We are a young mobility company. Frail people who tire on ramps need a rollator that helps to drive itself, and care homes and fairs want to try one before they commit. We need a few complete sets soon: a powered rollator, plus a stand that shows it and charges it.

The user steers from the grips. A presenter nearby must also be able to drive the rollator without touching it, and anyone must be able to stop it at once. With a flat battery it must still roll and brake by hand. It runs on paving and indoor floors, in light rain. On the stand, visitors hold the grips with their feet on two places behind the rollator. One person rolls the stand about a hall. Mains is 230 V.

The maker is a general product workshop with machining, sheet, tube, welding, wood and plastics work, and outside suppliers for castings, mouldings, forgings, electronics, textiles and finishing.

| Need | Target |
|---|---|
| Sets a year | 5 |
| User on the seat, parked on the floor | 1,200 N anywhere on it |
| Downward load on each grip (ISO 11199-2) | 400 N |
| Hand on a brake lever | 150 N |
| Visitor on either foot place | 1,000 N anywhere on it |
| Shopping carried while driving | 5 kg |
| Speed | 0.59 m/s |
| Slope, up and down, dry or wet | 8° |
| On-board supply and drive power | 12 V, 120 W |
| Push on the level without power | 50 N at most |
| Grip height | adjusts by 150 mm or more, 900 mm within the range |
| Doorway to pass | 750 mm |
| Rollator, unloaded | 20 kg at most |
| Floor space, rollator on stand | 1.4 × 1.0 m |

---

**What loads the rollator**

Three cases size it: a user sitting on the seat's edge, 400 N on each grip at full height, and the climb. For the climb I take 24.7 kg of rollator and 5 kg of shopping. The slope then pulls with 29.7 × 9.81 × sin 8° = 41 N, or 2.0 Nm at each of two 200 mm wheels.

A rear wheel carries most with the user on a rear corner of the seat, 215 mm ahead of the rear axle on a 526 mm wheelbase. About 710 N then goes to the rear, roughly nine tenths of it to the near wheel. With some 60 N of the rollator's own weight that makes 700 N.

**Two driven wheels, two free castors**

Driving the rear wheels separately steers the rollator by their difference in speed, so no steering motor is needed. One driven axle with a steered front wheel would need a steering actuator, a differential, and a linkage where the basket hangs. The price is that only the rear tyres grip. The battery therefore lies low between the rails, its middle 150 mm ahead of the rear axle.

**A drive that never locks the wheels**

Each wheel has a 12 V, 5 A gearmotor, rated 5.3 Nm at 56 rpm: 56 × π × 0.2 / 60 = 0.59 m/s. A common single-start worm would be compact, but at this pitch its lead is only about 6°, close to the friction angle, and a flat battery could lock the wheels. I use four starts at 24°, 10:1, and a 5:1 planetary stage. The wheel can then turn the motor.

For a long push, a sliding disc on each axle is drawn inward 8 mm by hand and frees the wheel completely. Its three pins stand 6 mm into the hub, so 2 mm is to spare.

Mounting the wheel on the motor's 10 mm shaft would put the user's weight on the gearbox bearings. Instead a live axle runs in a bearing in each cheek of the fork. At 700 N it bends with 10.9 Nm at its 12 mm journal, about 64 MPa. The gearmotor hangs on the axle's inner end, held by a 4 mm spring pin: 11.5 Nm over 10 mm is 1,150 N on each shear plane, some 140 MPa. A torque arm with a rubber bush stops the case from turning and lets it follow the axle.

**How hard it may push**

Too much thrust would lift the front wheels against a user who holds back. The controller limits each motor to 2.3 A on the level. At 1.23 Nm per ampere above the 0.7 A idle current that is 2.0 Nm, or 39 N in all; I estimate lift from 57 N. A limit of 2.9 A would push with 54 N, too near that. A tilt sensor adds 0.1 A per degree uphill, which gives 3.0 Nm a wheel at 8° against the 2.0 Nm needed.

**Frame**

Both posts and the front loop are one S355 tube, 25 × 1.2 mm, bent over a mandrel. At the rear leg's pivot a grip load bends each post with 400 N × 280 mm = 112 Nm, or 220 MPa in the bare tube. Aluminium of this section, softened by welding, would not hold that. A strap and a stiffener tube help the post here, and the strap's lower end tapers.

The seat rests on one 22 × 4 mm cross tube. With 1,200 N at the middle of the seat's front edge, bending of 106 MPa (600 N × 155 mm) and torsion of 49 MPa combine to about 136 MPa. On a front corner one end of the tube takes most of the load, and I estimate 210 to 250 MPa against a yield stress of 355, depending on how stiffly the posts hold it. With a 2 mm wall that would be 320 to 380 MPa.

The handle is a 22 × 2 mm tube with nine holes at 25 mm. They are drilled crosswise, near the neutral axis of the grip load, which stresses the tube to 157 MPa at the post's top. A dog-point lever screw enters one hole.

A white aluminium subframe carries tray, battery and controller, and takes the torque arms. It bolts to the forks through shim washers, and to the loop by a strut with slots at both ends, because two weldments never match exactly.

**Brakes that work in every state**

A brake on the motor would do nothing with the disc drawn in. A toothed shoe on each rear tyre works in either position. The lever's cam draws 6.3 mm of wire when pulled up. Pushed down, it passes a crest and rests at 5.8 mm, which parks the rollator.

**Stopping and control**

A thumb stick, a latching stop button and a walk–off–radio toggle sit at the right grip. Stopping by software alone would depend on the processor. So the relay's coil lies in one loop with the toggle, the stop button, a switch at each brake lever and the charging socket. Any of them cuts both drives. That alone doesn't stop the rollator at once everywhere: at 8°, with shopping, 41 N of pull meets only about 35 N of drag, and it rolls on until someone pulls the hand brakes. The firmware must therefore also brake the motors when the loop opens, in both modes, and the stop has to be tested on the slope. Switching the toggle off also cuts the processor's supply, so then only the hand brakes stop the rollator there.

Leads enter the sealed control box through glands. The control lead and brake sheaths hang in loops that let the handles slide. The bare brake wires run down inside the legs.

**A stand that people step on**

Vacuum-formed ABS shells give the look, and each needs only one raised tool. They would sag under load alone, so a 12 mm plywood deck and a welded frame of 25 mm steel tube stand inside.

The foot boards end 563 mm behind the stand's middle. On the rear castors alone, at 434 mm, a 27 kg stand would tip at about 265 × 434 / 129 = 890 N. A steel heel plate therefore carries a levelling foot under each board, 490 mm back. They are screwed down for use and up for rolling. Whether one person can then roll stand and rollator, about 52 kg on four 40 mm castors, has to be tried.

The parking brakes alone would not hold the rollator down when a visitor leans back. Two straps therefore hold its front loop, where the sides turn up into the posts. Each runs to an M10 eye bolt with 30 mm of thread, screwed through the 16 mm deck into a 10 mm steel plate on the welded frame; the common 17 mm would grip the plate by 1 mm only. A pull of 300 N at the grips puts (300 − 57) × 986 / 420 / 2 = 285 N on each strap. Fixed clamps would stand in the castors' way; straps and eye bolts come off when the rollator is to drive.

The charger could lie inside the shells, but servicing it would mean taking them apart. It sits in a folded aluminium casing at the side, behind a cover with four screws.

**Making five sets a year**

Flat and folded metal parts are laser cut, which needs no tooling. The rear forks are too deep to fold whole, so the inner cheek is welded in and both bearing seats are then reamed in line. Hubs, brake levers, housings and the control box are printed in PA12 powder, and the hubs' bearing seats are milled afterwards. Tyres, bearings, gearmotors, battery, charger and the stand's castors are bought. So are the parts that come in the box and that the model leaves out: the presenter's 2.4 GHz transmitter with a spring-centred stick, paired with the receiver, a mains plug with a 30 mA RCD, a 1.5 m charging lead between stand and rollator, and the straps with their eye bolts.

**Assembly and service**

The stand is built first. On the rollator, castors and subframe go onto the welded frame. Each leg comes as a unit with shoe, wheel and axle already in its fork. The gearmotors slide onto the axles from inside and are pinned. The tray with battery and controller rises from below on four screws, and comes out the same way. Seat, basket and handles follow.

**Check against the brief**

- Sets a year, 5: met; besides the formed shells' tools, welding and drilling jigs are enough.
- Seat, 1,200 N: 250 MPa at most in the seat tube, on a front corner. On a rear corner the leg, with its 2 mm wall, reaches 700 N × 222 mm / 770 mm³ = 202 MPa at its link to the post, if the subframe gives no help; a 1.2 mm wall would come to 305 MPa. The steel yields at 355 MPa. To be tested, above all on the corners.
- Grips, 400 N each: about 220 MPa in the posts; to be tested to the standard.
- Brake lever, 150 N: to be tested, as the lever is printed.
- Foot places, 1,000 N: I estimate tipping from 1,260 N at the outer corner; the deck is to be tested, and so is stability, also with a visitor leaning back on the strapped rollator.
- Shopping, 5 kg: included in the climb; the basket's welds are to be tested.
- Speed: met, 0.59 m/s at rated speed.
- Slope: met uphill for torque, missed downhill on wet paving, where I estimate 40 N of grip against 41 N of pull. Softer rear tyres, which wear sooner, must give a clear margin; if they can't, the front wheels need brakes too. A trial on wet paving has to settle which, and the model has neither. On the wet climb, where more weight is on the rear tyres, and on the dry descent I estimate about 60 N of grip against the same 41 N; both are to be tested.
- Supply and power: met as the motors' rating, 2 × 12 V × 5 A = 120 W; the controller holds them below it.
- Push without power: about 35 N estimated, to be tested.
- Grip height: met, 792 to 986 mm; for settings more than 50 mm down the post, the foam sleeves must come off.
- Doorway: met, 617 mm over the axle bolts and 664 mm with both castors swung outward.
- Mass: missed. I allowed 17.2 kg, but the pieces add up to about 24.7 kg, of which the thicker walls of seat tube and legs take 0.7 kg; to be weighed. Would you accept 26 kg, which leaves 5% for errors in that sum, or pay for a lighter frame and battery?
- Floor space: met, about 1.18 × 0.88 m.
- Light rain: to be tested.

Some weak spots remain. The subframe stops the rollator from folding. At 663 mm the seat would be a lot for a short user, so it sits at 620 mm, where the basket's hooks still pass 16 mm under its bearers as they lift off. That is still high, and a short, frail user could slip off. A lower seat needs another way to hang the basket, which has to be worked out and isn't in the model. The motors clear the floor by only 50 mm. On the stand, the left rear tyre overhangs the deck's rounded edge. The rollator must stand 20 mm further right, but there its right motor would meet the front edge of the right step, 51 mm above the deck, when it rolls back too far. A new place for the steps, and the stand's tipping with a person on them, have to be worked out first; the model doesn't have this change. The firmware is still to be written.

The grip on wet slopes, the seat's height for short users, the steps' new place on the stand and the firmware with its drive limit hold up the release, and so does the weight until you have answered.

design.py (build123d, millimetres) builds the pieces and their assembly, and ends with product, the parts list, where each made piece names the folder of its shop programs. Its other words: bodies: what moves as one, the first standing still; joins: how the copies of a body hold; joints: a tree, each at 0 in the pose drawn; lifts_off: kept on by its weight, or free to be pulled out; loose: taken away before the rest moves; stops: copies that meet at the end of a range; couples: gears, screws, belts and cables; followers: pushed along until they touch; springs: their two ends; cables: drawn only; order: each copy with the way it comes from, and how far; show: about six seconds of the product at work; planet: wheels on a carrier; carries: the load of its use; yearly: how many are made in a year; spec: the ratings, loads, sizes and flows of such a product; turn: leaves its place by turning; drives: what moves each axis; tools: tool points with their payload; unit: two parts of one bought reducer or screw. Part 1 of 4:

FILE: design.py
"""A steel rollator with two driven rear wheels, on its display and charging stand.

Walker sizes count from the deck under the middle of the rear axle: x to the rear, y to the right, z up.
"""
from math import asin, atan2, cos, degrees, hypot, radians, sin, tan

from build123d import *


SIDES = (-1, 1)  # left, right
CLEAR_M4, CLEAR_M5, CLEAR_M6, CLEAR_M8, CLEAR_M10 = 4.5, 5.5, 6.6, 9, 11
PILOT_SMALL, PILOT, PILOT_LARGE = 2.4, 2.8, 3.8  # for tapping screws 2.9, 3.5 and 4.8
TAP_DRILL_M6, TAP_RUN_OUT = 5, 3
STRETCH, PLUG_GRIP, BEARING_GRIP = 0.97, 0.6, 0.01  # rubber on its seat, soft plugs in their tubes, outer rings in their bores
VENT = 3  # lets the air out of welded tubes

# Stand
STAND_LENGTH, STAND_WIDTH, STAND_CORNER, DECK = 950, 670, 50, 325
STAND_CASTOR_HEIGHT, BAND_Z, BAND_HEIGHT, BAND_WIDTH = 55, 206, 10, 5
SHELL_WALL, SHELL_DRAFT, SHELL_EDGE = 4, 3, 12
HOOD_DEPTH, PAN_DEPTH = DECK - BAND_Z - BAND_HEIGHT, BAND_Z - STAND_CASTOR_HEIGHT
PLY, DECK_BOARD = 12, (916, 636, 36)
STAND_TUBE, STAND_WALL, STAND_LEG_X, STAND_LEG_Y, STAND_TIE_X = 25, 1.5, 434, 280, 415  # the legs stand as far under the steps as the pan allows
FOOT, FOOT_THICK = 40, 10
HEEL_X, HEEL_TIP, HEEL_WEB, LEVELLER, LEVELLER_HEIGHT = 490, 12, 14, 40, 62  # a levelling foot under each step, behind the castors, takes a person on the board's end
BAND_SCREW_X, PAN_SCREW_X, PAN_SCREW_DOWN = (-400, 0, 400), (-220, 220), 116
BATTEN_LENGTH, BATTEN_DOWN, BATTEN_UP, REBATE_AT, REBATE = 840, 132, 18, 9, 2  # from the pan's rim
DECK_SCREW_X = (-300, 0, 300)
STAND_FRAME_Z = DECK - SHELL_WALL - PLY - STAND_TUBE / 2
STAND_LEG_Z = STAND_CASTOR_HEIGHT + SHELL_WALL + FOOT_THICK
STAND_LEG_LENGTH = STAND_FRAME_Z - STAND_TUBE / 2 - STAND_LEG_Z
STEP_X, STEP_Y, STEP_RISE, STEP_PITCH = 270, 124, 35, 6
STEP_LENGTH, STEP_WIDTH, STEP_BOLTS = 295, 140, (55, 230)
BRACKET_WIDTH, BRACKET_THICK, BRACKET_STATIONS = 56, 3, (30, 180, 280)
SOLE_X, SOLE_LENGTH, SOLE_WIDTH, SOLE_THICK, SOLE_BOLTS = 379, 164, 112, 4, (126, 84)
CASING_X, CASING_DEPTH, CASING_WIDTH, CASING_HEIGHT, CASING_WALL, CASING_BEND = -340, 130, 160, 536, 2, 4
CASING_Y = STAND_WIDTH / 2 + 1 + CASING_WIDTH / 2
CAP_HEIGHT, CAP_SPIGOT, CAP_WALL, CAP_SCREW_X, COVER_SCREW_Y = 8, 18, 8, (22, 90), 50
CASING_SCREW_Z = (CAP_SPIGOT / 2, CASING_HEIGHT - CAP_SPIGOT / 2)
POST_SCREW_Z, CHARGER_SCREW_Z, CASING_JACK_Z, GLAND_Z = (150, 320, 490), (200, 320), 372, 40
CASING_SLOT_Z, CASING_SLOT = 459, (100, 8)
WINDOW, WINDOW_THICK, DRAIN, DRAIN_Y, SPIGOT_CORNER = (112, 32), 2, 8, 45, 12  # a pane shuts the slot, and the floor drains
EDGE_GAP, EDGE_SEAL, EDGE_LEG, EDGE_LIP = 2.2, 3, 3.5, 1.5  # foam on the cover's long edges, squeezed from EDGE_SEAL to EDGE_GAP
CASING_EARTH, COVER_EARTH, EARTH_NUT, EARTH_LUG = (100, 120), (40, 90), 3.2, (0.8, 14)  # an earth stud in each
MAINS_LEAD, GROMMET, CORD_AT = 6.5, (10, 14), (CASING_DEPTH / 2, 57, CHARGER_SCREW_Z[0] - 15)  # it leaves the charger's underside here
COVER_HALF = CASING_WIDTH / 2 - CASING_WALL - EDGE_GAP
ARM_X, ARM_BOTTOM, ARM_PLAY = CASING_X + CASING_DEPTH / 2, BAND_Z + CAP_SPIGOT + 2, 1.5  # a welded arm and post carry the casing
ARM_START, ARM_END = STAND_LEG_Y + STAND_TUBE / 2, CASING_Y - CASING_WIDTH / 2 + CASING_WALL
DROP_LENGTH, CASING_POST_LENGTH = STAND_FRAME_Z - STAND_TUBE / 2 - ARM_BOTTOM, CASING_HEIGHT - 2 * CAP_SPIGOT - 4
NOTCH_WIDTH, NOTCH_TOP = STAND_TUBE + 2 * ARM_PLAY, ARM_BOTTOM + STAND_TUBE + ARM_PLAY
WALKER_X, WALKER_Y = 80, -46  # where the walker stands on the deck
ANCHOR_X = -330  # plates under the deck take the eye bolts of two straps that hold the walker down

# Main frame; places on a post count from its lower corner
TUBE, TUBE_WALL, FRAME_BEND = 25, 1.2, 65
POST_X, POST_Y, LOOP_Z, LOOP_FRONT, RAKE, POST_LENGTH = -398, 240, 238, -606, 14, 485
LINK_AT, PIVOT_AT, LATCH_AT, SEAT_TUBE_AT, CLAMP_AT = 160, 265, 345, 355, 469
CROSS_TUBE, CROSS_WALL, SEAT_WALL, CROSS_LENGTH = 22, 2, 4, 2 * POST_Y - 15  # the tube under the seat is the thicker one
STIFFENER, STIFFENER_AT, STIFFENER_LENGTH = 19, 255, 177
DOUBLER_AT, DOUBLER_WIDTH, DOUBLER_THICK, DOUBLER_TAPER = 120, 14, 3, 30  # a strap under the stiffener ends where the post is bent little
COLLAR, COLLAR_LENGTH = 42, 32
LUG_REACH, LUG_WIDTH, LUG_THICK = 30, 24, 3
SEAT_X, SEAT_TOP, SEAT_DEPTH, SEAT_WIDTH, SEAT_THICK, SEAT_CORNER = -335, 620, 240, 390, 15, 32  # any lower, and the basket's hooks could not be lifted off
SLOT_COUNT, SLOT_PITCH, SLOT_WIDTH, SLOT_REACH, SLOT_BRIDGE = 9, 23, 6, 172, 20
SEAT_SCREW_X, SEAT_SCREW_Y = 3.5 * SLOT_PITCH, 105
BEARER_THICK, BEARER_LENGTH, BEARER_FLANGE, BEARER_SCREW = 3, 200, 36, 22
CUP_X, CUP, CUP_HEIGHT, CUP_WALL = -465, 44, 62, 2.5

# Rear legs, forks and fold links
WHEEL_Y, LEG_WALL, LEG_SLOPE, LEG_HEAD, LEG_LATCH_AT, LEG_LINK_AT = 268, 2, 42, 42, 55, 150
LINK_WIDTH, LINK_THICK = 18, WHEEL_Y - POST_Y - TUBE
LATCH_WIDTH, LATCH_THICK = 24, WHEEL_Y - POST_Y - TUBE / 2 - LUG_THICK / 2
CROWN_TOP, CROWN_FRONT, CROWN_REAR, FORK_THICK, FORK_GAP, FORK_INBOARD = 232, -80, -14, 5, 26, 54
CHEEK_FOOT, CHEEK_END, FORK_BEND = 186, 18, 7.5
INNER_THICK, FORK_BOLTS, SHIM = 4, ((-26, 190), (-6, 150)), 1.6  # shim washers take up what the frames are out across
INNER_Y = WHEEL_Y - FORK_INBOARD - INNER_THICK
PIVOT_HEAD, PIVOT_SHANK, PIVOT_START, PIVOT_PLAY, PIVOT_THREAD = 20, 10, 8.5, 0.4, 14  # a stud on the outside of each post leaves its bore free for the handle

# Wheels and castors
WHEEL, TYRE_WIDTH, RIM, RIM_LIP, RIM_WIDTH, HUB, HUB_WIDTH, HUB_WALL = 200, 42, 116, 2, 32, 30, 30, 3
AXLE_Z = WHEEL / 2
B608, B6001 = (8, 22, 7, 12.5), (12, 28, 8, 17.1)  # bore, outside, width, inner ring
F6901, F6802 = (12, 24, 6, 15.8, 26.5, 1.5), (15, 24, 5, 17.9, 26, 1.1)  # and the flange, across and thick
WHEEL_SPACER = (12, 8.2, FORK_GAP - HUB_WIDTH / 2)
HUB_SPACER = (12, 8.2, HUB_WIDTH - 2 * B608[2])
STEM_X, STEM_Y, TRAIL, CASTOR_CROWN, CASTOR_THICK, CASTOR_WIDTH, CASTOR_END, CASTOR_SLOPE = -562, 196, 36, 208, 3, 40, 16, 40
CASTOR_SEAM = 184
SOCKET, SOCKET_LENGTH, SOCKET_BORE, GUSSET_THICK, GUSSET_REACH = 34, 42, 24, 4, 40
STEM_SPACER, STEM_SLEEVE = (19, 12.2, 4), (16, 12.2, SOCKET_LENGTH - 2 * B6001[2])
SOCKET_Z = CASTOR_CROWN + CASTOR_THICK + STEM_SPACER[2]
END_WASHER = (16, CLEAR_M6, 4)  # on the ends of pivot studs and drive shafts

# Handles and brakes
HANDLE, HANDLE_WALL, HANDLE_BEND, GRIP_Z, HANDLE_END = 22, 2, 55, 986, 8
HANDLE_TRAVEL, HANDLE_STEP, HANDLE_HOLE = 200, 25, 6  # down from the highest setting, to grips 792 high
DOG, DOG_LENGTH, STUD_END = 5.5, 4, 28  # the clamp lever's M8 stud has a dog point to ISO 4028
HANDLE_FOOT = LINK_AT + 3 + HANDLE_TRAVEL  # at its lowest it stands on the fold link's screw
SLEEVE, SLEEVE_AT, SLEEVE_LENGTH = 36, 545, 148
SLEEVE_SLIT = 16  # open at the rear: the foam covers the spare holes, and is pulled off for the lower settings
GRIP, GRIP_LENGTH = 32, 124
LEVER_X, LEVER_Z, LEVER_THICK, LEVER_HUB, LEVER_UP, LEVER_DOWN, LEVER_PLAY = -102, 901, 13.6, 32, 16, 34, 0.4
HOUSING_WIDTH, HOUSING_FRONT, HOUSING_REAR, EAR, EAR_X, EAR_REACH, SLIT = 32, -58, -16, 16, -37, 21, 2
FERRULE_X, FERRULE, FERRULE_LENGTH, FERRULE_SEAT = -51, 7, 10, 5  # for 5 mm brake sheath
NOSE, NOSE_TAIL, NOSE_ROOT, NOSE_PLAY = (43, -26, 40), (37, -56), 12, 2  # a sector (radius and angles) that runs out smoothly to its tail (radius and angle)
CAM_COLLAR, CAM_JOURNAL, CAM_SEAT, CAM_GRIP, CAM_PLAY, ROLLER = (7, 5), 5.5, 5, 0.06, 0.3, (9, 5.6, 5.1)
SLIDE, SLIDE_FLANGE, SLIDE_PLAY, SLIDE_GAP, SLIDE_HEEL = (14, 10, 8.5), (26, 14, 1.5), 0.5, 0.3, 5
RETURN_SPRING, RETURN_WIRE, RETURN_FITTED, RETURN_FREE, RETURN_COILS, RETURN_Y = 5, 0.5, 20, 26, 13, 11.6
# The rollers' way, by radius and angle. It draws 6.3 of wire when pulled; to park, 7 over a round crest and 5.8 behind it
CAM_REST, CAM_STROKE, CAM_ROUND = 32, 7, 9
CAM_PULL, CAM_PARK = ((CAM_REST, 0), (28.8, 8), (25.7, LEVER_UP)), ((CAM_REST, 0), (28.2, -10), (24.3, -23), (26.2, -LEVER_DOWN))
REED, REED_LENGTH, REED_AT, REED_ANGLE, MAGNET = 6, 16, 46, 28, (4, 2)  # the lever's magnet holds the switch shut until the lever is moved
WIRE_HEAD, WIRE_HOLE, WIRE_DROP, WIRE_REACH, WIRE_SLOT = 3, 2.5, 6.5, 27, (24, 12)  # the bare wire runs straight down the leg, under its cross bolts
STOP_THICK, ADJUSTER_THREAD, ADJUSTER_NUT, ADJUSTER_OUT, ADJUSTER_CUP, BOOT_LENGTH = 6, 17, 3, 4, 4, 36  # under the boot, with travel left both ways
ADJUSTER_AT = STOP_THICK + ADJUSTER_NUT + ADJUSTER_OUT
SHOE_X, SHOE_Z, SHOE_WIDTH, SHOE_GAP, SHOE_PIVOT, NIPPLE = -61, 197, 30, 2, 9, (6, 14)
PAD_ANGLE, PAD_TEETH, PAD_PITCH, PAD_TOOTH = 140, 5, 5, 2
SPRING, SPRING_WIRE, SPRING_FREE, SPRING_COILS, SPRING_ARM, SPRING_Y = 8, 0.9, 32, 9, 19, 19
SPRING_Z, SPRING_POCKET, SPRING_RECESS = SHOE_Z + 7, 4, 1.5
SPRING_FITTED = CROWN_TOP - FORK_THICK + SPRING_RECESS - SPRING_Z

# Hand control, in the right brake housing; its places count from the lever's pivot
POD_X, POD_Y, POD_Z, POD_WALL, POD_LID = (-93, HOUSING_REAR), (-56, -14), (42, 89), 3, 2.5  # a socket of 33 goes on each nut inside
STOP_X, STICK_X, POD_SCREW_X, POD_PORT_Z, SWITCH_Z, REED_HOLE_X = -71, -37, -54, 56, 53, -78  # which control is where
CONTROL_BUSH, SWITCH_BUSH, BUSH_PLAY = (16, 15), (6, 5.5), 0.3  # threaded bushes, across and over the flat that clocks them in their D holes
SWITCH_BODY, SWITCH_THREAD, SWITCH_LEVER = (13, 12.5, 14), 8, 12

# Mirror and sign
MIRROR_AT, MIRROR_CLAMP, STALK, STALK_LENGTH, STALK_LEAN, STALK_FOOT = 697, 20, 8, 168, 29, (0, 22, 8)
MIRROR, MIRROR_TILT, MIRROR_TURN = 118, 40, -56
SIGN_WIDTH, SIGN_HEIGHT, SIGN_THICK, SIGN_TURN, SIGN_LEAN, SIGN_DROP = 148, 240, 1, 15, 5, 42
HANGER_SCREW, HANGER_TAB, HANGER_WIDTH, HANGER_THICK = (-38, -24), 14, 10, 2

# Basket; its places count from the middle of the rear wall, level with the rim
BASKET_LENGTH, BASKET_WIDTH, BASKET_DEPTH, BASKET_PITCH = 326, 408, 180, 18
FRONT_SLOPE, REAR_SLOPE, SIDE_SLOPE, RING_CORNER, MESH_BEND = 21, 7, 9, 20, 6
RIM_WIRE, MESH_WIRE, MESH_PITCH, SET_DOWN = 5, 2.5, 27, 0.02  # welded wires sink into each other by SET_DOWN
RING_DEPTHS, LONG_WIRES, CROSS_WIRES, FIRST_CROSS, CORNER_WIRE_X, CORNER_WIRE_TILT = (60, 120), 13, 8, -36, -244, 13
STAY_AT, HOOK_Y, HOOK_BEND, HOOK_TAIL, HOOK_LIFT = 175, 122, 13.75, 15, 35
STAY_TAIL, STAY_BEND, STAY_PLAY = 28, 8, 1  # the stay's ends turn back round the posts and keep the basket in the middle
REST_Y, REST_BEND = (168, 125, 95), 10  # a cranked wire under the floor stands on the frame's loop

# Subframe
RAIL, RAIL_WALL, RAIL_Y, RAIL_Z, RAIL_FRONT, RAIL_REAR = 40, 2, 148, 88, -416, -38
TIE, TIE_X, TIE_LENGTH = 25, (-244, -56), 332
SLEEVE_HOLE = 12
BAR_SLEEVE = (SLEEVE_HOLE - 0.1, CLEAR_M6, RAIL)
BEAM, BEAM_WALL = 30, 3
NOSE_BAR_X, NOSE_BAR_LENGTH = -525, 100  # short enough for the castors to swing past
STRUT_WIDTH, STRUT_THICK, STRUT_BOLT_Y = 60, 4, 18
STRUT_SLOT = CLEAR_M6 + 6  # slots at both ends take up what the frames are out in length and height
END_THICK = 4
END_Y = INNER_Y - SHIM - END_THICK
RAIL_TOP, RAIL_BOTTOM = RAIL_Z + RAIL / 2, RAIL_Z - RAIL / 2

# Drives: each gearmotor hangs on a live axle in its fork, and a sliding disc couples the wheel to it
MOTOR_Y, MOTOR_CIRCLE, MOTOR_SHAFT, MOTOR_SHAFT_LENGTH = 116, 51, 10, 22  # wiper motor face: 3 x M6 on 51
WORM_DEPTH, WORM_CENTRES, WORM_RATIO, GEAR_CASE, CAN = 32, 24, 10, 66, 52  # four starts at a lead of 24 degrees: the wheel can turn the motor
PLANET_RATIO, PLANET_ROOM, PLANET_Y, SUN = 5, 40, (-20, -6), 8
ARM_THICK, ARM_EYE, PEG_X, PEG, PEG_REACH = 4, 20, -80, 10, 16
SHAFT_Y, SHAFT_HEAD, SHAFT_HEAD_LENGTH, SHAFT_BODY, SQUARE, SHAFT_PLAY, END_FLOAT = MOTOR_Y + 2, 20, 28, 17, 13, 0.05, 0.3
JOURNAL_PLAY, RELIEF = 0.012, (1.1, 0.2)  # the journals are ground to the middle of g6, with a groove at each shoulder: wide and deep
THRUST_RING = (16, 12.1, 3)  # between the end of the square and the hub's bearing, which wants an abutment of 14 all round
CROSS_PIN, CROSS_PIN_Y, AXLE_THREAD = 4, MOTOR_Y + 14, 18
DISC, DISC_THICK, DISC_FLANGE, DISC_NECK, DISC_RIM, DISC_LENGTH, DISC_STROKE = 72, 8, 6, 30, 56, 28, 8  # 14 for the fingers between rim and flange
DISC_Y = WHEEL_Y - RIM_WIDTH / 2 - DISC_LENGTH
DRIVE_PIN, PIN_LENGTH, PIN_RADIUS, PIN_PLAY, PIN_GRIP, PIN_SOCKET = 8, 12, 28, 0.5, 0.02, 10
BALL, DIMPLE, DETENT_HOLE, DETENT_SCREW = 4, 3, 4.2, (5, 8)
DETENT_SPRING, DETENT_WIRE, DETENT_FITTED, DETENT_FREE, DETENT_COILS = 4, 0.6, 10, 13, 8
DRIVE_BOSS, DRIVE_HUB_SPACER = 38, (16, 12.2, HUB_WIDTH - 2 * B6001[2])
INNER_BEARING_Y, OUTER_BEARING_Y = INNER_Y - F6802[5], WHEEL_Y + FORK_GAP + FORK_THICK + F6901[5]  # their flanged faces
DRIVE_SPACER = (15.5, 12.2, OUTER_BEARING_Y - F6901[2] - WHEEL_Y - HUB_WIDTH / 2)

# Battery and controller
TRAY_THICK, TRAY_WING, TRAY_WAIST, TRAY_TONGUE, TRAY_REAR, TRAY_SCREW_X = 3, 30, 92, 52, -42, (-354, -180)
BATTERY_X, BATTERY, TAB = sum(TIE_X) / 2, (65, 151, 94), (22, -62)  # 12 V 7 Ah block with 6.3 tabs; it lies on its side, close to the driven wheels
STRAP_WIDTH, STRAP_THICK, STRAP_FOOT, STRAP_LIP, STRAP_PLAY, STRAP_BOLT = 25, 2, 28, 18, 0.25, 95
BOX_X, BOX_LENGTH, BOX_WIDTH, BOX_HEIGHT, BOX_WALL, BOX_CUT, LID_THICK = -316, 170, 100, 52, 2.5, 13, 4  # its length lies across the walker
BOX_CORNER, BOX_FLANGE, BOX_RIM, SEAL, SEAL_AT, SEAL_GROOVE = 3.5, 8.5, 5, 2, 3, (2.6, 1.5)
EAR_WIDTH, EAR_DEPTH, EAR_PITCH = 7.4, 12, 56  # six ears under the flange: with the corners' four, the lid's screws stand one pitch apart at most
BOARD_X, BOARD_Z, BOARD, BOARD_CORNER, BOARD_SCREWS = 7, 10, (120, 92, 1.6), 3, (112, 84)
JACK_AT, RECEIVER_AT, PORT_Z, PORT_PITCH, MOTOR_LEAD_Y, GLAND_HOLE = (-30, -30), (-68, -8), 29, 24, 58, 12.2
SOUND_X, SOUND_HOLE, MEMBRANE = -4, 6, (12, 0.3)  # beside the buzzer, under a membrane that passes air and sound but no water
PLUGS = {"battery": (-28.5, -9.6), "left motor": (31, -41), "right motor": (31, 41), "hand control": (-40, 41), "left brake": (-56, 30), "charge": (-37, -36), "receiver": (-56, -8)}


# ---------------------------------------------------------------- places

def polar(radius, angle):
    return radius * cos(radians(angle)), radius * sin(radians(angle))


def slope(angle):
    return tan(radians(angle))


X, Y, Z = Vector(1, 0, 0), Vector(0, 1, 0), Vector(0, 0, 1)
UP_POST, BEHIND_POST = Z.rotate(Axis.Y, RAKE), X.rotate(Axis.Y, RAKE)
DOWN_LEG, ABOVE_LEG = X.rotate(Axis.Y, LEG_SLOPE), Z.rotate(Axis.Y, LEG_SLOPE)


def on_post(y, along, behind=0):
    return Vector(POST_X, y, LOOP_Z) + UP_POST * along + BEHIND_POST * behind


def on_leg(y, along, above=0):
    return on_post(y, PIVOT_AT) + DOWN_LEG * along + ABOVE_LEG * above


def facing(origin, z_dir, x_dir=None):
    """The place whose z axis points along z_dir."""
    return Location(Plane(origin=Vector(origin), x_dir=x_dir, z_dir=Vector(z_dir)))


def grid(size):
    return [(i * size[0] / 2, k * size[1] / 2) for i in SIDES for k in SIDES]


LEG_LENGTH = (on_leg(0, 0).Z - CROWN_TOP) / sin(radians(LEG_SLOPE))
LINK_SPAN = on_leg(0, LEG_LINK_AT) - on_post(0, LINK_AT)
LATCH_SPAN = on_leg(0, LEG_LATCH_AT) - on_post(0, LATCH_AT, LUG_REACH)
STAY_CENTRE = on_post(0, STAY_AT, -(TUBE + RIM_WIRE) / 2 - DOUBLER_THICK)
HOOK_SPAN = on_post(0, PIVOT_AT) - STAY_CENTRE
HOOK_LEAN = degrees(atan2(HOOK_SPAN.X, HOOK_SPAN.Z) - asin((HOOK_BEND + RIM_WIRE - SET_DOWN) / HOOK_SPAN.length))
WIRE_END = on_leg(0, LEG_LENGTH + WIRE_REACH, -WIRE_DROP)
SHOE_ARM = (WIRE_END - Vector(SHOE_X, 0, SHOE_Z)).cross(DOWN_LEG).length
MOTOR_BOLTS = [polar(MOTOR_CIRCLE / 2, angle) for angle in (0, 120, 240)]
SOLE_HOLES = [(SOLE_X + x, s * STEP_Y + y) for s in SIDES for x, y in grid(SOLE_BOLTS)]
CASTOR_LEGS, HEEL_LEGS = grid((2 * STAND_LEG_X, 2 * STAND_LEG_Y)), [(STAND_TIE_X, s * STEP_Y) for s in SIDES]
STAND_LEGS = CASTOR_LEGS + HEEL_LEGS
ANCHORS = [(ANCHOR_X, s * (STAND_LEG_Y - (STAND_TUBE + FOOT) / 2)) for s in SIDES]
SEAT_SCREWS = grid((2 * SEAT_SCREW_X, 2 * SEAT_SCREW_Y))
TRAY_SCREWS = [(x, s * RAIL_Y) for s in SIDES for x in TRAY_SCREW_X]
BOX_SCREWS = grid((BOX_LENGTH - 2 * BOX_CORNER, BOX_WIDTH - 2 * BOX_CORNER))
BOX_EARS = grid((EAR_PITCH, BOX_WIDTH + 2 * BOX_FLANGE - EAR_WIDTH)) + [(s * (BOX_LENGTH / 2 + BOX_FLANGE - EAR_WIDTH / 2), 0) for s in SIDES]
LID_SCREWS = BOX_SCREWS + BOX_EARS
DECK_SCREWS = [(x, s * STAND_LEG_Y) for s in SIDES for x in DECK_SCREW_X]


# ---------------------------------------------------------------- features

def outline(corners, plane=Plane.XY):
    """A sketch through corners (x, y) or (x, y, radius)."""
    with BuildSketch(plane) as sketch:
        with BuildLine():
            Polyline([corner[:2] for corner in corners], close=True)
        make_face()
        for corner in corners:
            if len(corner) == 3:
                fillet(sketch.vertices().sort_by_distance(corner[:2])[0], corner[2])
    return sketch.sketch


def strip(corners, thick, radius, plane):
    """The section of a folded sheet whose middle runs through corners; radius is the inner one."""
    points = [Vector(corner) for corner in corners]
    ways = [(b - a).normalized() for a, b in zip(points, points[1:])]

    def skin(side):
        for point, before, after in zip(points, ways[:1] + ways, ways + ways[-1:]):
            at, turn = point + Z.cross(before + after) * (side * thick / 2 / (1 + before.dot(after))), before.cross(after).Z * side
            yield (at.X, at.Y) if abs(turn) < 1e-6 else (at.X, at.Y, radius if turn > 0 else radius + thick)

    return outline([*skin(-1), *reversed([*skin(1)])], plane)


def boss(start, way, diameter, length, mode=Mode.ADD):
    with Locations(facing(start, way)):
        Cylinder(diameter / 2, length, align=(Align.CENTER, Align.CENTER, Align.MIN), mode=mode)


def bore(start, way, diameter, depth):
    boss(start, way, diameter, depth, Mode.SUBTRACT)


def block(xs, ys, zs, mode=Mode.ADD):
    with Locations((sum(xs) / 2, sum(ys) / 2, sum(zs) / 2)):
        Box(*(abs(b - a) for a, b in (xs, ys, zs)), mode=mode)


def drill_point(hole):
    """The cone that a drill leaves under a blind hole."""
    start, way, diameter, depth = hole
    with Locations(facing(Vector(start) + way * depth, way)):
        Cone(diameter / 2, 0, diameter / 2 / slope(59), align=(Align.CENTER, Align.CENTER, Align.MIN), mode=Mode.SUBTRACT)


def drill(holes):
    """Holes are (start, way, diameter, depth), with "tap" or "ream" after them if they are finished so."""
    for start, way, diameter, depth, *_ in holes:
        bore(start, way, diameter, depth)


def flatted(start, way, toward, diameter, over_flat, length, mode=Mode.ADD):
    """A round with one flat, which faces toward."""
    with BuildSketch(Plane(origin=start, x_dir=toward, z_dir=way)) as section:
        Circle(diameter / 2)
        with Locations((over_flat - diameter / 2, 0)):
            Rectangle(diameter, diameter, align=(Align.MIN, Align.CENTER), mode=Mode.SUBTRACT)
    extrude(section.sketch, length, mode=mode)


def turned(profile):
    """A round piece about z from its profile of (radius, z)."""
    with BuildPart() as piece:
        revolve(outline(profile, Plane.XZ), Axis.Z)
    return piece.part


def bent(corners, radius, diameter, wall=0):
    """A wire or tube whose middle runs through corners."""
    with BuildPart() as piece:
        with BuildLine() as path:
            FilletPolyline(corners, radius=radius)
        with BuildSketch(Plane(origin=corners[0], z_dir=Vector(corners[1]) - Vector(corners[0]))):
            Circle(diameter / 2)
            if wall:
                Circle(diameter / 2 - wall, mode=Mode.SUBTRACT)
        sweep(path=path.wire())
    return piece.part


def square_tube(size, wall, length, holes=()):
    """Lies along x about its middle."""
    with BuildPart() as piece:
        with BuildSketch(Plane.YZ):
            RectangleRounded(size, size, wall + 0.5)
            RectangleRounded(size - 2 * wall, size - 2 * wall, 0.5, mode=Mode.SUBTRACT)
        extrude(amount=length / 2, both=True)
        drill(holes)
    return piece.part


def round_tube(diameter, wall, length):
    with BuildPart() as piece:
        with BuildSketch():
            Circle(diameter / 2)
            Circle(diameter / 2 - wall, mode=Mode.SUBTRACT)
        extrude(amount=length)
    return piece.part


def plate(corners, thick, holes=()):
    """A flat piece on z = 0 with holes (x, y, diameter)."""
    with BuildPart() as piece:
        extrude(outline(corners), thick, dir=Z)
        drill([((x, y, 0), Z, diameter, thick) for x, y, diameter in holes])
    return piece.part


def rectangle(length, width, radius):
    return [(i * length / 2, k * width / 2, radius) for i, k in ((-1, -1), (1, -1), (1, 1), (-1, 1))]


def blind_m6(end, depth):
    """The profile of a tapped hole down the axis, from a piece's end to the drill's point."""
    r, floor = TAP_DRILL_M6 / 2, end - depth - TAP_RUN_OUT
    return [(3, end), (3, end - depth), (r, end - depth), (r, floor), (0, floor - r / slope(59))]


def bush_profile(outside, inside, length, edge=0.3):
    return [(inside / 2, 0), (outside / 2 - edge, 0), (outside / 2, edge), (outside / 2, length - edge), (outside / 2 - edge, length), (inside / 2, length)]


# ---------------------------------------------------------------- stand

def shell_body(depth, inset=0, skirt=0):
    """The drafted body of a shell, rim on z = 0; inset gives its inside, skirt carries it on below the rim."""
    grow = skirt * slope(SHELL_DRAFT) - inset
    with BuildPart() as body:
        with BuildSketch(Plane.XY.offset(-skirt)):
            RectangleRounded(STAND_LENGTH + 2 * grow, STAND_WIDTH + 2 * grow, STAND_CORNER + grow)
        extrude(amount=depth - inset + skirt, taper=SHELL_DRAFT)
        fillet(body.edges().group_by(Axis.Z)[-1], SHELL_EDGE - inset)
    return body.part


def shell(depth, holes):
    with BuildPart() as piece:
        add(shell_body(depth))
        add(shell_body(depth, SHELL_WALL), mode=Mode.SUBTRACT)
        drill(holes)
    return piece.part


HOOD_HOLES = [((x, y, HOOD_DEPTH), -Z, size, 2 * SHELL_WALL) for size, places in ((CLEAR_M8, SOLE_HOLES), (CLEAR_M10, ANCHORS)) for x, y in places]
HOOD_NOTCH = NOTCH_TOP - BAND_Z - BAND_HEIGHT


def pan_side(side):
    """On the inside of a long wall of the pan, at its rim: y runs up the wall and z points outward."""
    return Pos(0, side * (STAND_WIDTH / 2 - SHELL_WALL), BAND_Z) * Rot(0, 0, 90 + 90 * side) * Rot(90 + SHELL_DRAFT, 0, 0)


PAN_PLACE = Pos(0, 0, BAND_Z) * Rot(180, 0, 0)
PAN_SCREWS = [pan_side(s) * Pos(x, -PAN_SCREW_DOWN, SHELL_WALL * cos(radians(SHELL_DRAFT))) for s in SIDES for x in PAN_SCREW_X]
PAN_HOLES = [((x, y, PAN_DEPTH), -Z, CLEAR_M10, 2 * SHELL_WALL) for x, y in STAND_LEGS] + [
    (seat.origin + seat.z_dir, -seat.z_dir, 4, 2 * SHELL_WALL) for seat in (Plane(PAN_PLACE.inverse() * screw) for screw in PAN_SCREWS)]
BAND_HOLES = [((x, s * (STAND_WIDTH / 2 + 1), BAND_HEIGHT / 2), Y * -s, 4, BAND_WIDTH) for s in SIDES for x in BAND_SCREW_X]
BATTEN_PILOTS = [(x, BAND_HEIGHT / 2) for x in BAND_SCREW_X] + [(x, -PAN_SCREW_DOWN) for x in PAN_SCREW_X]


def make_hood():
    with BuildPart() as piece:
        add(shell(HOOD_DEPTH, HOOD_HOLES))
        block((ARM_X - NOTCH_WIDTH / 2, ARM_X + NOTCH_WIDTH / 2), (STAND_LEG_Y, STAND_WIDTH), (0, HOOD_NOTCH), Mode.SUBTRACT)
    return piece.part


def make_pan():
    return shell(PAN_DEPTH, PAN_HOLES)


def make_band():
    with BuildPart() as piece:
        with BuildSketch():
            rim = RectangleRounded(STAND_LENGTH + 2, STAND_WIDTH + 2, STAND_CORNER + 1)
            offset(rim, -BAND_WIDTH, mode=Mode.SUBTRACT)
        extrude(amount=BAND_HEIGHT)
        drill(BAND_HOLES)
    return piece.part


def make_batten():
    """Stiffens a long wall of the pan, and takes the screws of the band; its rebated edge stands inside the hood."""
    half = BATTEN_LENGTH / 2
    with BuildPart() as piece:
        add(plate([(-half, -BATTEN_DOWN, 6), (half, -BATTEN_DOWN, 6), (half, BATTEN_UP, 6), (-half, BATTEN_UP, 6)], PLY, [(x, y, PILOT) for x, y in BATTEN_PILOTS]))
        block((-half, half), (REBATE_AT, BATTEN_UP), (PLY - REBATE, PLY), Mode.SUBTRACT)
    return piece.part


DECK_PILOTS = [((x, y, 0), Z, PILOT, PLY) for x, y in DECK_SCREWS]


def make_deck_board():
    with BuildPart() as piece:
        add(plate(rectangle(*DECK_BOARD), PLY, [(x, y, CLEAR_M8) for x, y in SOLE_HOLES] + [(x, y, CLEAR_M10) for x, y in ANCHORS]))
        drill(DECK_PILOTS)
    return piece.part


STAND_RAIL = (STAND_TUBE, STAND_WALL, 2 * STAND_LEG_X + STAND_TUBE,
              [((x, 0, s * STAND_TUBE / 2), Z * -s, size, STAND_WALL) for x in DECK_SCREW_X for s, size in ((1, 4), (-1, 9))])
STAND_TIE = (STAND_TUBE, STAND_WALL, 2 * STAND_LEG_Y - STAND_TUBE, [((0, 0, -STAND_TUBE / 2), Z, VENT, 5)])
STAND_LEG = (STAND_TUBE, STAND_WALL, STAND_LEG_LENGTH, [])
CASING_DROP = (STAND_TUBE, STAND_WALL, DROP_LENGTH, [])
CASING_ARM = (STAND_TUBE, STAND_WALL, ARM_END - ARM_START, STAND_TIE[3])
CASING_POST = (STAND_TUBE, STAND_WALL, CASING_POST_LENGTH,
               [((z - CASING_HEIGHT / 2, 0, STAND_TUBE / 2), -Z, PILOT_LARGE, STAND_WALL) for z in POST_SCREW_Z])


def make_stand_rail():
    return square_tube(*STAND_RAIL)


def make_stand_tie():
    return square_tube(*STAND_TIE)


def make_stand_leg():
    return square_tube(*STAND_LEG)


def make_casing_drop():
    return square_tube(*CASING_DROP)


def make_casing_arm():
    return square_tube(*CASING_ARM)


def make_casing_post():
    return square_tube(*CASING_POST)


FOOT_HOLES = [((0, 0, FOOT_THICK), -Z, 10, FOOT_THICK, "tap")]


def make_foot():
    with BuildPart() as piece:
        extrude(outline(rectangle(FOOT, FOOT, 10)), FOOT_THICK)
        drill(FOOT_HOLES)
    return piece.part


HEEL_HOLES = [((HEEL_X, y, FOOT_THICK), -Z, 10, FOOT_THICK, "tap") for _, y in HEEL_LEGS]


def make_heel():
    """Lies under the pan on the two inner legs; an arm reaches back under each step."""
    front, root, tip, half = STAND_TIE_X - FOOT / 2, STAND_TIE_X + FOOT / 2, HEEL_X + HEEL_TIP, FOOT / 2
    arm = [(front, STEP_Y + half, 10), (root, STEP_Y + half, 40), (tip, STEP_Y + HEEL_TIP, 10), (tip, STEP_Y - HEEL_TIP, 10), (root, STEP_Y - half, 40), (front + HEEL_WEB, STEP_Y - half, 10)]
    with BuildPart() as piece:
        add(plate([(x, -y, r) for x, y, r in arm] + arm[::-1], FOOT_THICK, [(x, y, CLEAR_M10) for x, y in HEEL_LEGS]))
        drill(HEEL_HOLES)
    return piece.part


def make_step_board():
    with BuildPart() as piece:
        with BuildSketch():
            RectangleRounded(STEP_LENGTH, STEP_WIDTH, 5, align=(Align.MIN, Align.CENTER))
            with Locations([(x, 0) for x in STEP_BOLTS]):
                Circle(CLEAR_M6 / 2, mode=Mode.SUBTRACT)
        extrude(amount=PLY)
    return piece.part


def make_step_bracket():
    """A channel under the board, its flanges cut to stand level on the sole plate."""
    front, heel, rear = BRACKET_STATIONS
    half, top = (BRACKET_WIDTH - BRACKET_THICK) / 2, -BRACKET_THICK / 2
    sole = lambda x: -STEP_RISE / cos(radians(STEP_PITCH)) - x * slope(STEP_PITCH)
    with BuildPart() as piece:
        extrude(strip([(-half, -80), (-half, top), (half, top), (half, -80)], BRACKET_THICK, BRACKET_THICK, Plane.YZ), STEP_LENGTH, dir=X)
        side = outline([(front, 0), (front, sole(front)), (heel, sole(heel)), (rear, -22), (rear, 0)], Plane.XZ)
        extrude(side, BRACKET_WIDTH, both=True, mode=Mode.INTERSECT)
        drill([((x, 0, 0), -Z, CLEAR_M6, BRACKET_THICK) for x in STEP_BOLTS])
    return piece.part


def make_sole_plate():
    return plate(rectangle(SOLE_LENGTH, SOLE_WIDTH, 8), SOLE_THICK, [(x, y, CLEAR_M8) for x, y in grid(SOLE_BOLTS)])


def make_casing():
    half, front = (CASING_WIDTH - CASING_WALL) / 2, CASING_WALL / 2
    with BuildPart() as piece:
        section = strip([(CASING_DEPTH, -half), (front, -half), (front, half), (CASING_DEPTH, half)], CASING_WALL, CASING_BEND, Plane.XY)
        extrude(section, CASING_HEIGHT, dir=Z)
        with BuildSketch(Plane.YZ):
            with Locations((0, CASING_SLOT_Z)):
                SlotOverall(*CASING_SLOT, rotation=90)
            with Locations((0, CASING_JACK_Z)):
                Circle(4.1)
        extrude(amount=CASING_WALL, mode=Mode.SUBTRACT)
        drill([((x, CASING_WIDTH / 2, z), -Y, 4, CASING_WALL) for x in CAP_SCREW_X for z in CASING_SCREW_Z])
        drill([((CASING_DEPTH / 2, -CASING_WIDTH / 2, z), Y, CLEAR_M5, CASING_WALL) for z in POST_SCREW_Z])
        block(((CASING_DEPTH - NOTCH_WIDTH) / 2, (CASING_DEPTH + NOTCH_WIDTH) / 2), (-CASING_WIDTH, 0), (0, NOTCH_TOP - BAND_Z), Mode.SUBTRACT)
        drill([((CASING_DEPTH / 2, CASING_WIDTH / 2, z), -Y, CLEAR_M4, CASING_WALL) for z in CHARGER_SCREW_Z])
        bore((CASING_EARTH[0], CASING_WIDTH / 2, CASING_EARTH[1]), -Y, CLEAR_M4, CASING_WALL)
    return piece.part


def make_casing_window():
    return plate(rectangle(*WINDOW, 4), WINDOW_THICK)


def make_casing_cover():
    half = COVER_HALF
    screws = [(s * COVER_SCREW_Y, z, 4) for s in SIDES for z in CASING_SCREW_Z]
    return plate([(-half, 0, 1), (half, 0, 1), (half, CASING_HEIGHT, 1), (-half, CASING_HEIGHT, 1)], CASING_WALL, [*screws, (0, GLAND_Z, 12.2), (*COVER_EARTH, CLEAR_M4)])


def make_casing_cap():
    half, corner = CASING_WIDTH / 2, CASING_BEND + CASING_WALL
    rear, inner = CASING_DEPTH - CASING_WALL, half - CASING_WALL
    with BuildPart() as piece:
        extrude(outline([(0, -half, corner), (CASING_DEPTH, -half, corner), (CASING_DEPTH, half, corner), (0, half, corner)]), CAP_HEIGHT)
        fillet(piece.edges().group_by(Axis.Z)[-1], 5)
        spigot = outline([(CASING_WALL + 0.5, -inner, corner), (rear, -inner, SPIGOT_CORNER), (rear, inner, SPIGOT_CORNER), (CASING_WALL + 0.5, inner, corner)])
        extrude(spigot, -CAP_SPIGOT)
        chamfer(piece.edges().group_by(Axis.Z)[0], 1)
        block((CASING_WALL + CAP_WALL, rear - CAP_WALL), (CAP_WALL - inner, inner - CAP_WALL), (-CAP_SPIGOT, CAP_HEIGHT - 3), Mode.SUBTRACT)
        drill([((x, -half, -CAP_SPIGOT / 2), Y, PILOT, CASING_WIDTH) for x in CAP_SCREW_X])
        drill([((rear, s * COVER_SCREW_Y, -CAP_SPIGOT / 2), -X, PILOT, CAP_WALL) for s in SIDES])
    return piece.part


def make_casing_floor():
    with BuildPart() as piece:
        add(make_casing_cap())
        drill([((CASING_DEPTH / 2, s * DRAIN_Y, 0), Z, DRAIN, CAP_HEIGHT) for s in SIDES])
    return piece.part


# ---------------------------------------------------------------- main frame and seat

LOOP_CORNERS = [on_post(-POST_Y, POST_LENGTH), on_post(-POST_Y, 0), Vector(LOOP_FRONT, -POST_Y, LOOP_Z),
                Vector(LOOP_FRONT, POST_Y, LOOP_Z), on_post(POST_Y, 0), on_post(POST_Y, POST_LENGTH)]
LOOP_HOLES = [
    *[(on_post(s * (POST_Y + TUBE / 2), LINK_AT), Y * -s, CLEAR_M6, TUBE) for s in SIDES],
    *[(on_post(s * (POST_Y + TUBE / 2), CLAMP_AT), Y * -s, CLEAR_M8, 6) for s in SIDES],
    *[((LOOP_FRONT - TUBE / 2, s * STRUT_BOLT_Y, LOOP_Z), X, CLEAR_M6, TUBE) for s in SIDES],
    ((CUP_X, -POST_Y, LOOP_Z + TUBE / 2), -Z, CLEAR_M6, TUBE),
]


def make_main_tube():
    with BuildPart() as piece:
        add(bent(LOOP_CORNERS, FRAME_BEND, TUBE, TUBE_WALL))
        drill(LOOP_HOLES)
    return piece.part


def cross_tube(wall):
    """Lies along x; both ends are coped to the posts."""
    with BuildPart() as piece:
        with BuildSketch(Plane.YZ):
            Circle(CROSS_TUBE / 2)
            Circle(CROSS_TUBE / 2 - wall, mode=Mode.SUBTRACT)
        extrude(amount=CROSS_LENGTH / 2, both=True)
        drill([((s * POST_Y, 0, -TUBE / 2), Z, TUBE, TUBE) for s in SIDES])
        bore((0, 0, CROSS_TUBE / 2), -Z, VENT, wall + 2)
    return piece.part


def make_cross_tube():
    return cross_tube(CROSS_WALL)


def make_seat_tube():
    return cross_tube(SEAT_WALL)


def make_stiffener():
    return round_tube(STIFFENER, TUBE_WALL, STIFFENER_LENGTH)


def make_doubler():
    """Lies along x, from its tapered lower end."""
    half, top = DOUBLER_WIDTH / 2, STIFFENER_AT + STIFFENER_LENGTH - DOUBLER_AT
    return plate([(0, -3, 2), (DOUBLER_TAPER, -half, 40), (top, -half, 2), (top, half, 2), (DOUBLER_TAPER, half, 40), (0, 3, 2)], DOUBLER_THICK)


COLLAR_RING = (COLLAR, TUBE + 0.2, COLLAR_LENGTH, 1)
COLLAR_HOLES = [((COLLAR / 2, 0, CLAMP_AT - POST_LENGTH + COLLAR_LENGTH), -X, 8, (COLLAR - TUBE) / 2 + 1, "tap")]


def make_collar():
    with BuildPart() as piece:
        revolve(outline(bush_profile(*COLLAR_RING), Plane.XZ), Axis.Z)
        drill(COLLAR_HOLES)
    return piece.part


def make_latch_lug():
    half, tip = LUG_WIDTH / 2, LUG_REACH + LUG_WIDTH / 2
    return plate([(TUBE / 2, -half), (tip, -half, half - 2), (tip, half, half - 2), (TUBE / 2, half)], LUG_THICK, [(LUG_REACH, 0, CLEAR_M6)])


def make_gusset():
    """Fills a front corner of the loop; its origin is the centre of the bend."""
    inside = FRAME_BEND - TUBE / 2
    corners = [(-inside, -GUSSET_REACH), (15 - inside, -GUSSET_REACH, 10), (GUSSET_REACH, inside - 15, 10), (GUSSET_REACH, inside), (-inside, inside, inside)]
    return plate(corners, GUSSET_THICK, [(STEM_X - LOOP_FRONT - FRAME_BEND, STEM_Y - POST_Y + FRAME_BEND, SOCKET + 0.3)])


SOCKET_SEAT = (B6001[1] - BEARING_GRIP) / 2
SOCKET_PROFILE = [(SOCKET_SEAT + 0.5, 0), (SOCKET / 2 - 0.5, 0), (SOCKET / 2, 0.5), (SOCKET / 2, SOCKET_LENGTH - 0.5), (SOCKET / 2 - 0.5, SOCKET_LENGTH),
                  (SOCKET_SEAT + 0.5, SOCKET_LENGTH), (SOCKET_SEAT, SOCKET_LENGTH - 0.5), (SOCKET_SEAT, SOCKET_LENGTH - B6001[2]),
                  (SOCKET_BORE / 2, SOCKET_LENGTH - B6001[2]), (SOCKET_BORE / 2, B6001[2]), (SOCKET_SEAT, B6001[2]), (SOCKET_SEAT, 0.5)]


def make_castor_socket():
    return turned(SOCKET_PROFILE)


def make_seat_bearer():
    """An angle that is threaded on the seat tube; its origin lies under the seat, midway between its two screws."""
    half, middle = BEARER_LENGTH / 2, BEARER_THICK / 2
    tube = on_post(0, SEAT_TUBE_AT) - Vector(SEAT_X, 0, SEAT_TOP - SEAT_THICK)
    with BuildPart() as piece:
        section = strip([(-BEARER_SCREW + middle, -60), (-BEARER_SCREW + middle, -middle), (BEARER_FLANGE - BEARER_SCREW, -middle)], BEARER_THICK, BEARER_THICK, Plane.YZ)
        extrude(section, half, both=True)
        web = outline([(-half, 0), (-half, -22, 6), (tube.X - 20, tube.Z - 21, 30), (tube.X + 20, tube.Z - 21, 30), (half, -22, 6), (half, 0)], Plane.XZ)
        extrude(web, BEARER_FLANGE, both=True, mode=Mode.INTERSECT)
        bore((tube.X, -BEARER_SCREW, tube.Z), Y, CROSS_TUBE + 0.3, BEARER_THICK)
        drill([((s * SEAT_SCREW_X, 0, 0), -Z, CLEAR_M6, BEARER_THICK) for s in SIDES])
    return piece.part


SLOT_RUNS = [(-SLOT_REACH, -SEAT_SCREW_Y - SLOT_BRIDGE / 2), (SLOT_BRIDGE / 2 - SEAT_SCREW_Y, SEAT_SCREW_Y - SLOT_BRIDGE / 2), (SEAT_SCREW_Y + SLOT_BRIDGE / 2, SLOT_REACH)]
SEAT_SINK, SEAT_EDGE = 13.44, 4  # ISO 10642 M6


def make_seat():
    with BuildPart() as piece:
        extrude(outline(rectangle(SEAT_DEPTH, SEAT_WIDTH, SEAT_CORNER)), SEAT_THICK)
        fillet(piece.edges().group_by(Axis.Z)[-1], SEAT_EDGE)
        with BuildSketch():
            for start, end in SLOT_RUNS:
                with Locations((0, (start + end) / 2)):
                    with GridLocations(SLOT_PITCH, 0, SLOT_COUNT, 1):
                        SlotOverall(end - start, SLOT_WIDTH, rotation=90)
        extrude(amount=SEAT_THICK, mode=Mode.SUBTRACT)
        with Locations([(x, y, SEAT_THICK) for x, y in SEAT_SCREWS]):
            CounterSinkHole(CLEAR_M6 / 2, SEAT_SINK / 2, counter_sink_angle=90)
    return piece.part


def make_stick_cup():
    """Takes the foot of a walking stick; its origin is the middle of the tube that it sits on."""
    floor = TUBE / 2 + 4
    with BuildPart() as piece:
        revolve(outline([(0, 6), (CUP / 2 - 5, 6), (CUP / 2, floor), (CUP / 2, floor + CUP_HEIGHT, 1), (CUP / 2 - CUP_WALL, floor + CUP_HEIGHT, 1),
                         (CUP / 2 - CUP_WALL, floor, 2), (0, floor)], Plane.XZ), Axis.Z)
        bore((-CUP, 0, 0), X, TUBE, 2 * CUP)
        bore((0, 0, 0), Z, CLEAR_M6, floor)
    return piece.part


# ---------------------------------------------------------------- rear legs

LEG_HOLES = [((at, 0, TUBE / 2), -Z, size, TUBE) for at, size in ((0, PIVOT_SHANK + PIVOT_PLAY), (LEG_LATCH_AT, CLEAR_M6), (LEG_LINK_AT, CLEAR_M6))]


def make_rear_leg():
    """Lies along x from the pivot; its foot is mitred to stand on the fork."""
    shift = TUBE / slope(LEG_SLOPE)
    with BuildPart() as piece:
        with BuildSketch(Plane.YZ.offset(-LEG_HEAD)):
            Circle(TUBE / 2)
            Circle(TUBE / 2 - LEG_WALL, mode=Mode.SUBTRACT)
        extrude(amount=LEG_HEAD + LEG_LENGTH + shift)
        mitre = outline([(LEG_LENGTH - shift, -TUBE), (LEG_LENGTH + 2 * shift, -TUBE), (LEG_LENGTH + 2 * shift, TUBE), (LEG_LENGTH + shift, TUBE)])
        extrude(mitre, TUBE, both=True, mode=Mode.SUBTRACT)
        drill(LEG_HOLES)
    return piece.part


STOP_HOLES = [((WIRE_DROP, 0, STOP_THICK), -Z, 6, STOP_THICK, "tap")]

def make_cable_stop():
    """Shuts the head of a leg and takes the brake's adjuster."""
    with BuildPart() as piece:
        boss((0, 0, 0), Z, TUBE, STOP_THICK)
        drill(STOP_HOLES)
    return piece.part


def cheek_corners(top):
    toe, end = AXLE_Z - CHEEK_END, CHEEK_END - 0.5
    return [(CROWN_FRONT, top), (CROWN_FRONT, CHEEK_FOOT, 10), (-45, CHEEK_FOOT, 20), (-CHEEK_END, 156, 40), (-CHEEK_END, toe, end),
            (CHEEK_END, toe, end), (CHEEK_END, 178, 50), (CROWN_REAR, 214, 10), (CROWN_REAR, top)]


BEARING_SEAT = F6901[1] - BEARING_GRIP
INNER_HOLES = [((0, AXLE_Z, INNER_THICK), -Z, BEARING_SEAT, INNER_THICK, "ream")]


def fork_holes(side):
    """The bearing's seat, and a recess for the shoe's spring."""
    return [((0, side * (FORK_GAP + FORK_THICK), AXLE_Z), Y * -side, BEARING_SEAT, FORK_THICK, "ream"),
            ((SHOE_X + SPRING_ARM, -side * SPRING_Y, CROWN_TOP - FORK_THICK), Z, SPRING + 0.5, SPRING_RECESS)]


def rear_fork():
    """Crown and outer cheek; y = 0 is the middle of the wheel. The slot in the crown passes the brake's wire and drains the leg."""
    outer, crown, (seat, recess) = FORK_GAP + FORK_THICK / 2, CROWN_TOP - FORK_THICK / 2, fork_holes(1)
    with BuildPart() as piece:
        section = strip([(INNER_Y - WHEEL_Y, crown), (outer, crown), (outer, AXLE_Z - CHEEK_END)], FORK_THICK, FORK_BEND, Plane.YZ)
        extrude(section, -CROWN_FRONT, both=True)
        extrude(outline(cheek_corners(CROWN_TOP), Plane.XZ), 2 * FORK_INBOARD, both=True, mode=Mode.INTERSECT)
        with BuildSketch(Plane.XY.offset(CROWN_TOP)):
            with Locations((on_leg(0, LEG_LENGTH, -WIRE_DROP).X, 0)):
                SlotOverall(*WIRE_SLOT)
        extrude(amount=-FORK_THICK, mode=Mode.SUBTRACT)
        drill([seat, recess, ((SHOE_X, FORK_GAP, SHOE_Z), Y, CLEAR_M6, FORK_THICK)])
        drill_point(recess)
    return piece.part


def make_right_fork():
    return rear_fork()


def make_left_fork():
    with BuildPart() as piece:
        add(rear_fork())
        mirror(about=Plane.XZ, mode=Mode.REPLACE)
    return piece.part


def make_inner_cheek():
    # welded under the crown: the whole fork is too deep for the brake
    with BuildPart() as piece:
        add(plate(cheek_corners(CROWN_TOP - FORK_THICK), INNER_THICK, [(x, z, CLEAR_M6) for x, z in ((SHOE_X, SHOE_Z), *FORK_BOLTS)]))
        drill(INNER_HOLES)
    return piece.part


def make_fold_link():
    with BuildPart() as piece:
        with BuildSketch():
            SlotCenterPoint((LINK_SPAN.length / 2, 0), (0, 0), LINK_WIDTH)
            with Locations((0, 0), (LINK_SPAN.length, 0)):
                Circle(CLEAR_M6 / 2, mode=Mode.SUBTRACT)
        extrude(amount=LINK_THICK / 2, both=True)
    return piece.part


def make_fold_latch():
    # the folding latch is bolted shut, since the subframe keeps the frame from folding
    with BuildPart() as piece:
        with BuildSketch():
            SlotCenterPoint((LATCH_SPAN.length / 2, 0), (0, 0), LATCH_WIDTH)
        extrude(amount=LATCH_THICK / 2, both=True)
        chamfer(piece.edges().group_by(Axis.Z)[0] + piece.edges().group_by(Axis.Z)[-1], 1.5)
        drill([((x, 0, -LATCH_THICK), Z, CLEAR_M6, 2 * LATCH_THICK) for x in (0, LATCH_SPAN.length)])
    return piece.part


PIVOT_FACE = TUBE / 2 + LINK_THICK
PIVOT_END = PIVOT_FACE + TUBE - PIVOT_PLAY  # its screw squeezes the leg by no more than the play
PIVOT_OUTSIDE = [(PIVOT_HEAD / 2, PIVOT_START), (PIVOT_HEAD / 2, PIVOT_FACE), (PIVOT_SHANK / 2, PIVOT_FACE), (PIVOT_SHANK / 2, PIVOT_END - 0.5), (PIVOT_SHANK / 2 - 0.5, PIVOT_END)]


def make_pivot_stud():
    """z counts outward from the middle of the post, to which its head is coped."""
    with BuildPart() as piece:
        revolve(outline([(0, PIVOT_START), *PIVOT_OUTSIDE, *blind_m6(PIVOT_END, PIVOT_THREAD)], Plane.XZ), Axis.Z)
        bore((-PIVOT_HEAD, 0, 0), X, TUBE, 2 * PIVOT_HEAD)
    return piece.part


def make_pivot_washer():
    return turned(bush_profile(*END_WASHER))


# ---------------------------------------------------------------- wheels and castors

HUB_GRIP = 0.04  # nylon gives, so its seats are tighter than metal ones


def hub(bearing, middle):
    rim, lip, half, seat, shoulder = RIM / 2, RIM / 2 + RIM_LIP, RIM_WIDTH / 2, (bearing[1] - HUB_GRIP) / 2, HUB_WIDTH / 2 - bearing[2]
    upper = [(rim, half - RIM_LIP), (lip, half - RIM_LIP), (lip, half), (rim - HUB_WALL, half), (rim - HUB_WALL, HUB_WALL / 2), (middle / 2, HUB_WALL / 2),
             (middle / 2, HUB_WIDTH / 2), (seat + 0.5, HUB_WIDTH / 2), (seat, HUB_WIDTH / 2 - 0.5), (seat, shoulder), (seat - 2, shoulder)]
    with BuildPart() as piece:
        revolve(outline(upper + [(r, -z) for r, z in reversed(upper)], Plane.XZ), Axis.Z)
        with PolarLocations((rim + middle / 2) / 2 - 1.5, 6):
            Box(rim - middle / 2, HUB_WALL, HUB_WIDTH - 8)
    return piece.part


def make_hub():
    return hub(B608, HUB)


def make_drive_hub():
    # it has six sockets on its inner side for the pins of the drive disc
    socket = (DRIVE_PIN + PIN_PLAY) / 2
    with BuildPart() as piece:
        add(hub(B6001, DRIVE_BOSS))
        with Locations(facing((0, 0, -RIM_WIDTH / 2), -Z, X)), PolarLocations(PIN_RADIUS, 6):
            Cylinder(socket + 3.5, RIM_WIDTH / 2, align=(Align.CENTER, Align.CENTER, Align.MAX))
            CounterSinkHole(socket, socket + 1, PIN_SOCKET, counter_sink_angle=90)
    return piece.part


def make_wheel_spacer():
    return turned(bush_profile(*WHEEL_SPACER))


def make_hub_spacer():
    return turned(bush_profile(*HUB_SPACER))


def make_drive_spacer():
    return turned(bush_profile(*DRIVE_SPACER))


def make_thrust_ring():
    return turned(bush_profile(*THRUST_RING))


def make_drive_hub_spacer():
    return turned(bush_profile(*DRIVE_HUB_SPACER))


def make_stem_spacer():
    return turned(bush_profile(*STEM_SPACER))


def make_stem_sleeve():
    return turned(bush_profile(*STEM_SLEEVE))


def make_castor_crown():
    """Its origin lies on the deck under the stem."""
    half, crown = FORK_GAP + CASTOR_THICK / 2, CASTOR_CROWN + CASTOR_THICK / 2
    with BuildPart() as piece:
        extrude(strip([(-half, CASTOR_SEAM), (-half, crown), (half, crown), (half, CASTOR_SEAM)], CASTOR_THICK, CASTOR_THICK, Plane.YZ), CASTOR_WIDTH / 2, both=True)
        bore((0, 0, CASTOR_CROWN), Z, 12.4, CASTOR_THICK)
    return piece.part


def make_castor_cheek():
    # a piece of its own, butt welded to the crown: the whole fork is too deep for the brake
    half = CASTOR_WIDTH / 2
    toe_front, toe_rear = (Vector(TRAIL, AXLE_Z) + Vector(CASTOR_END, s * CASTOR_END).rotate(Axis.Z, -CASTOR_SLOPE) for s in SIDES)
    knee = lambda toe, x: (x, toe.Y + (toe.X - x) * slope(CASTOR_SLOPE))
    return plate([(-half, CASTOR_SEAM), (*knee(toe_front, -half), 90), (toe_front.X, toe_front.Y, CASTOR_END - 0.5), (toe_rear.X, toe_rear.Y, CASTOR_END - 0.5),
                  (*knee(toe_rear, half), 50), (half, CASTOR_SEAM)], CASTOR_THICK, [(TRAIL, AXLE_Z, 8.4)])


# ---------------------------------------------------------------- handles and brakes

HANDLE_RISE = (GRIP_Z - LOOP_Z) / cos(radians(RAKE))
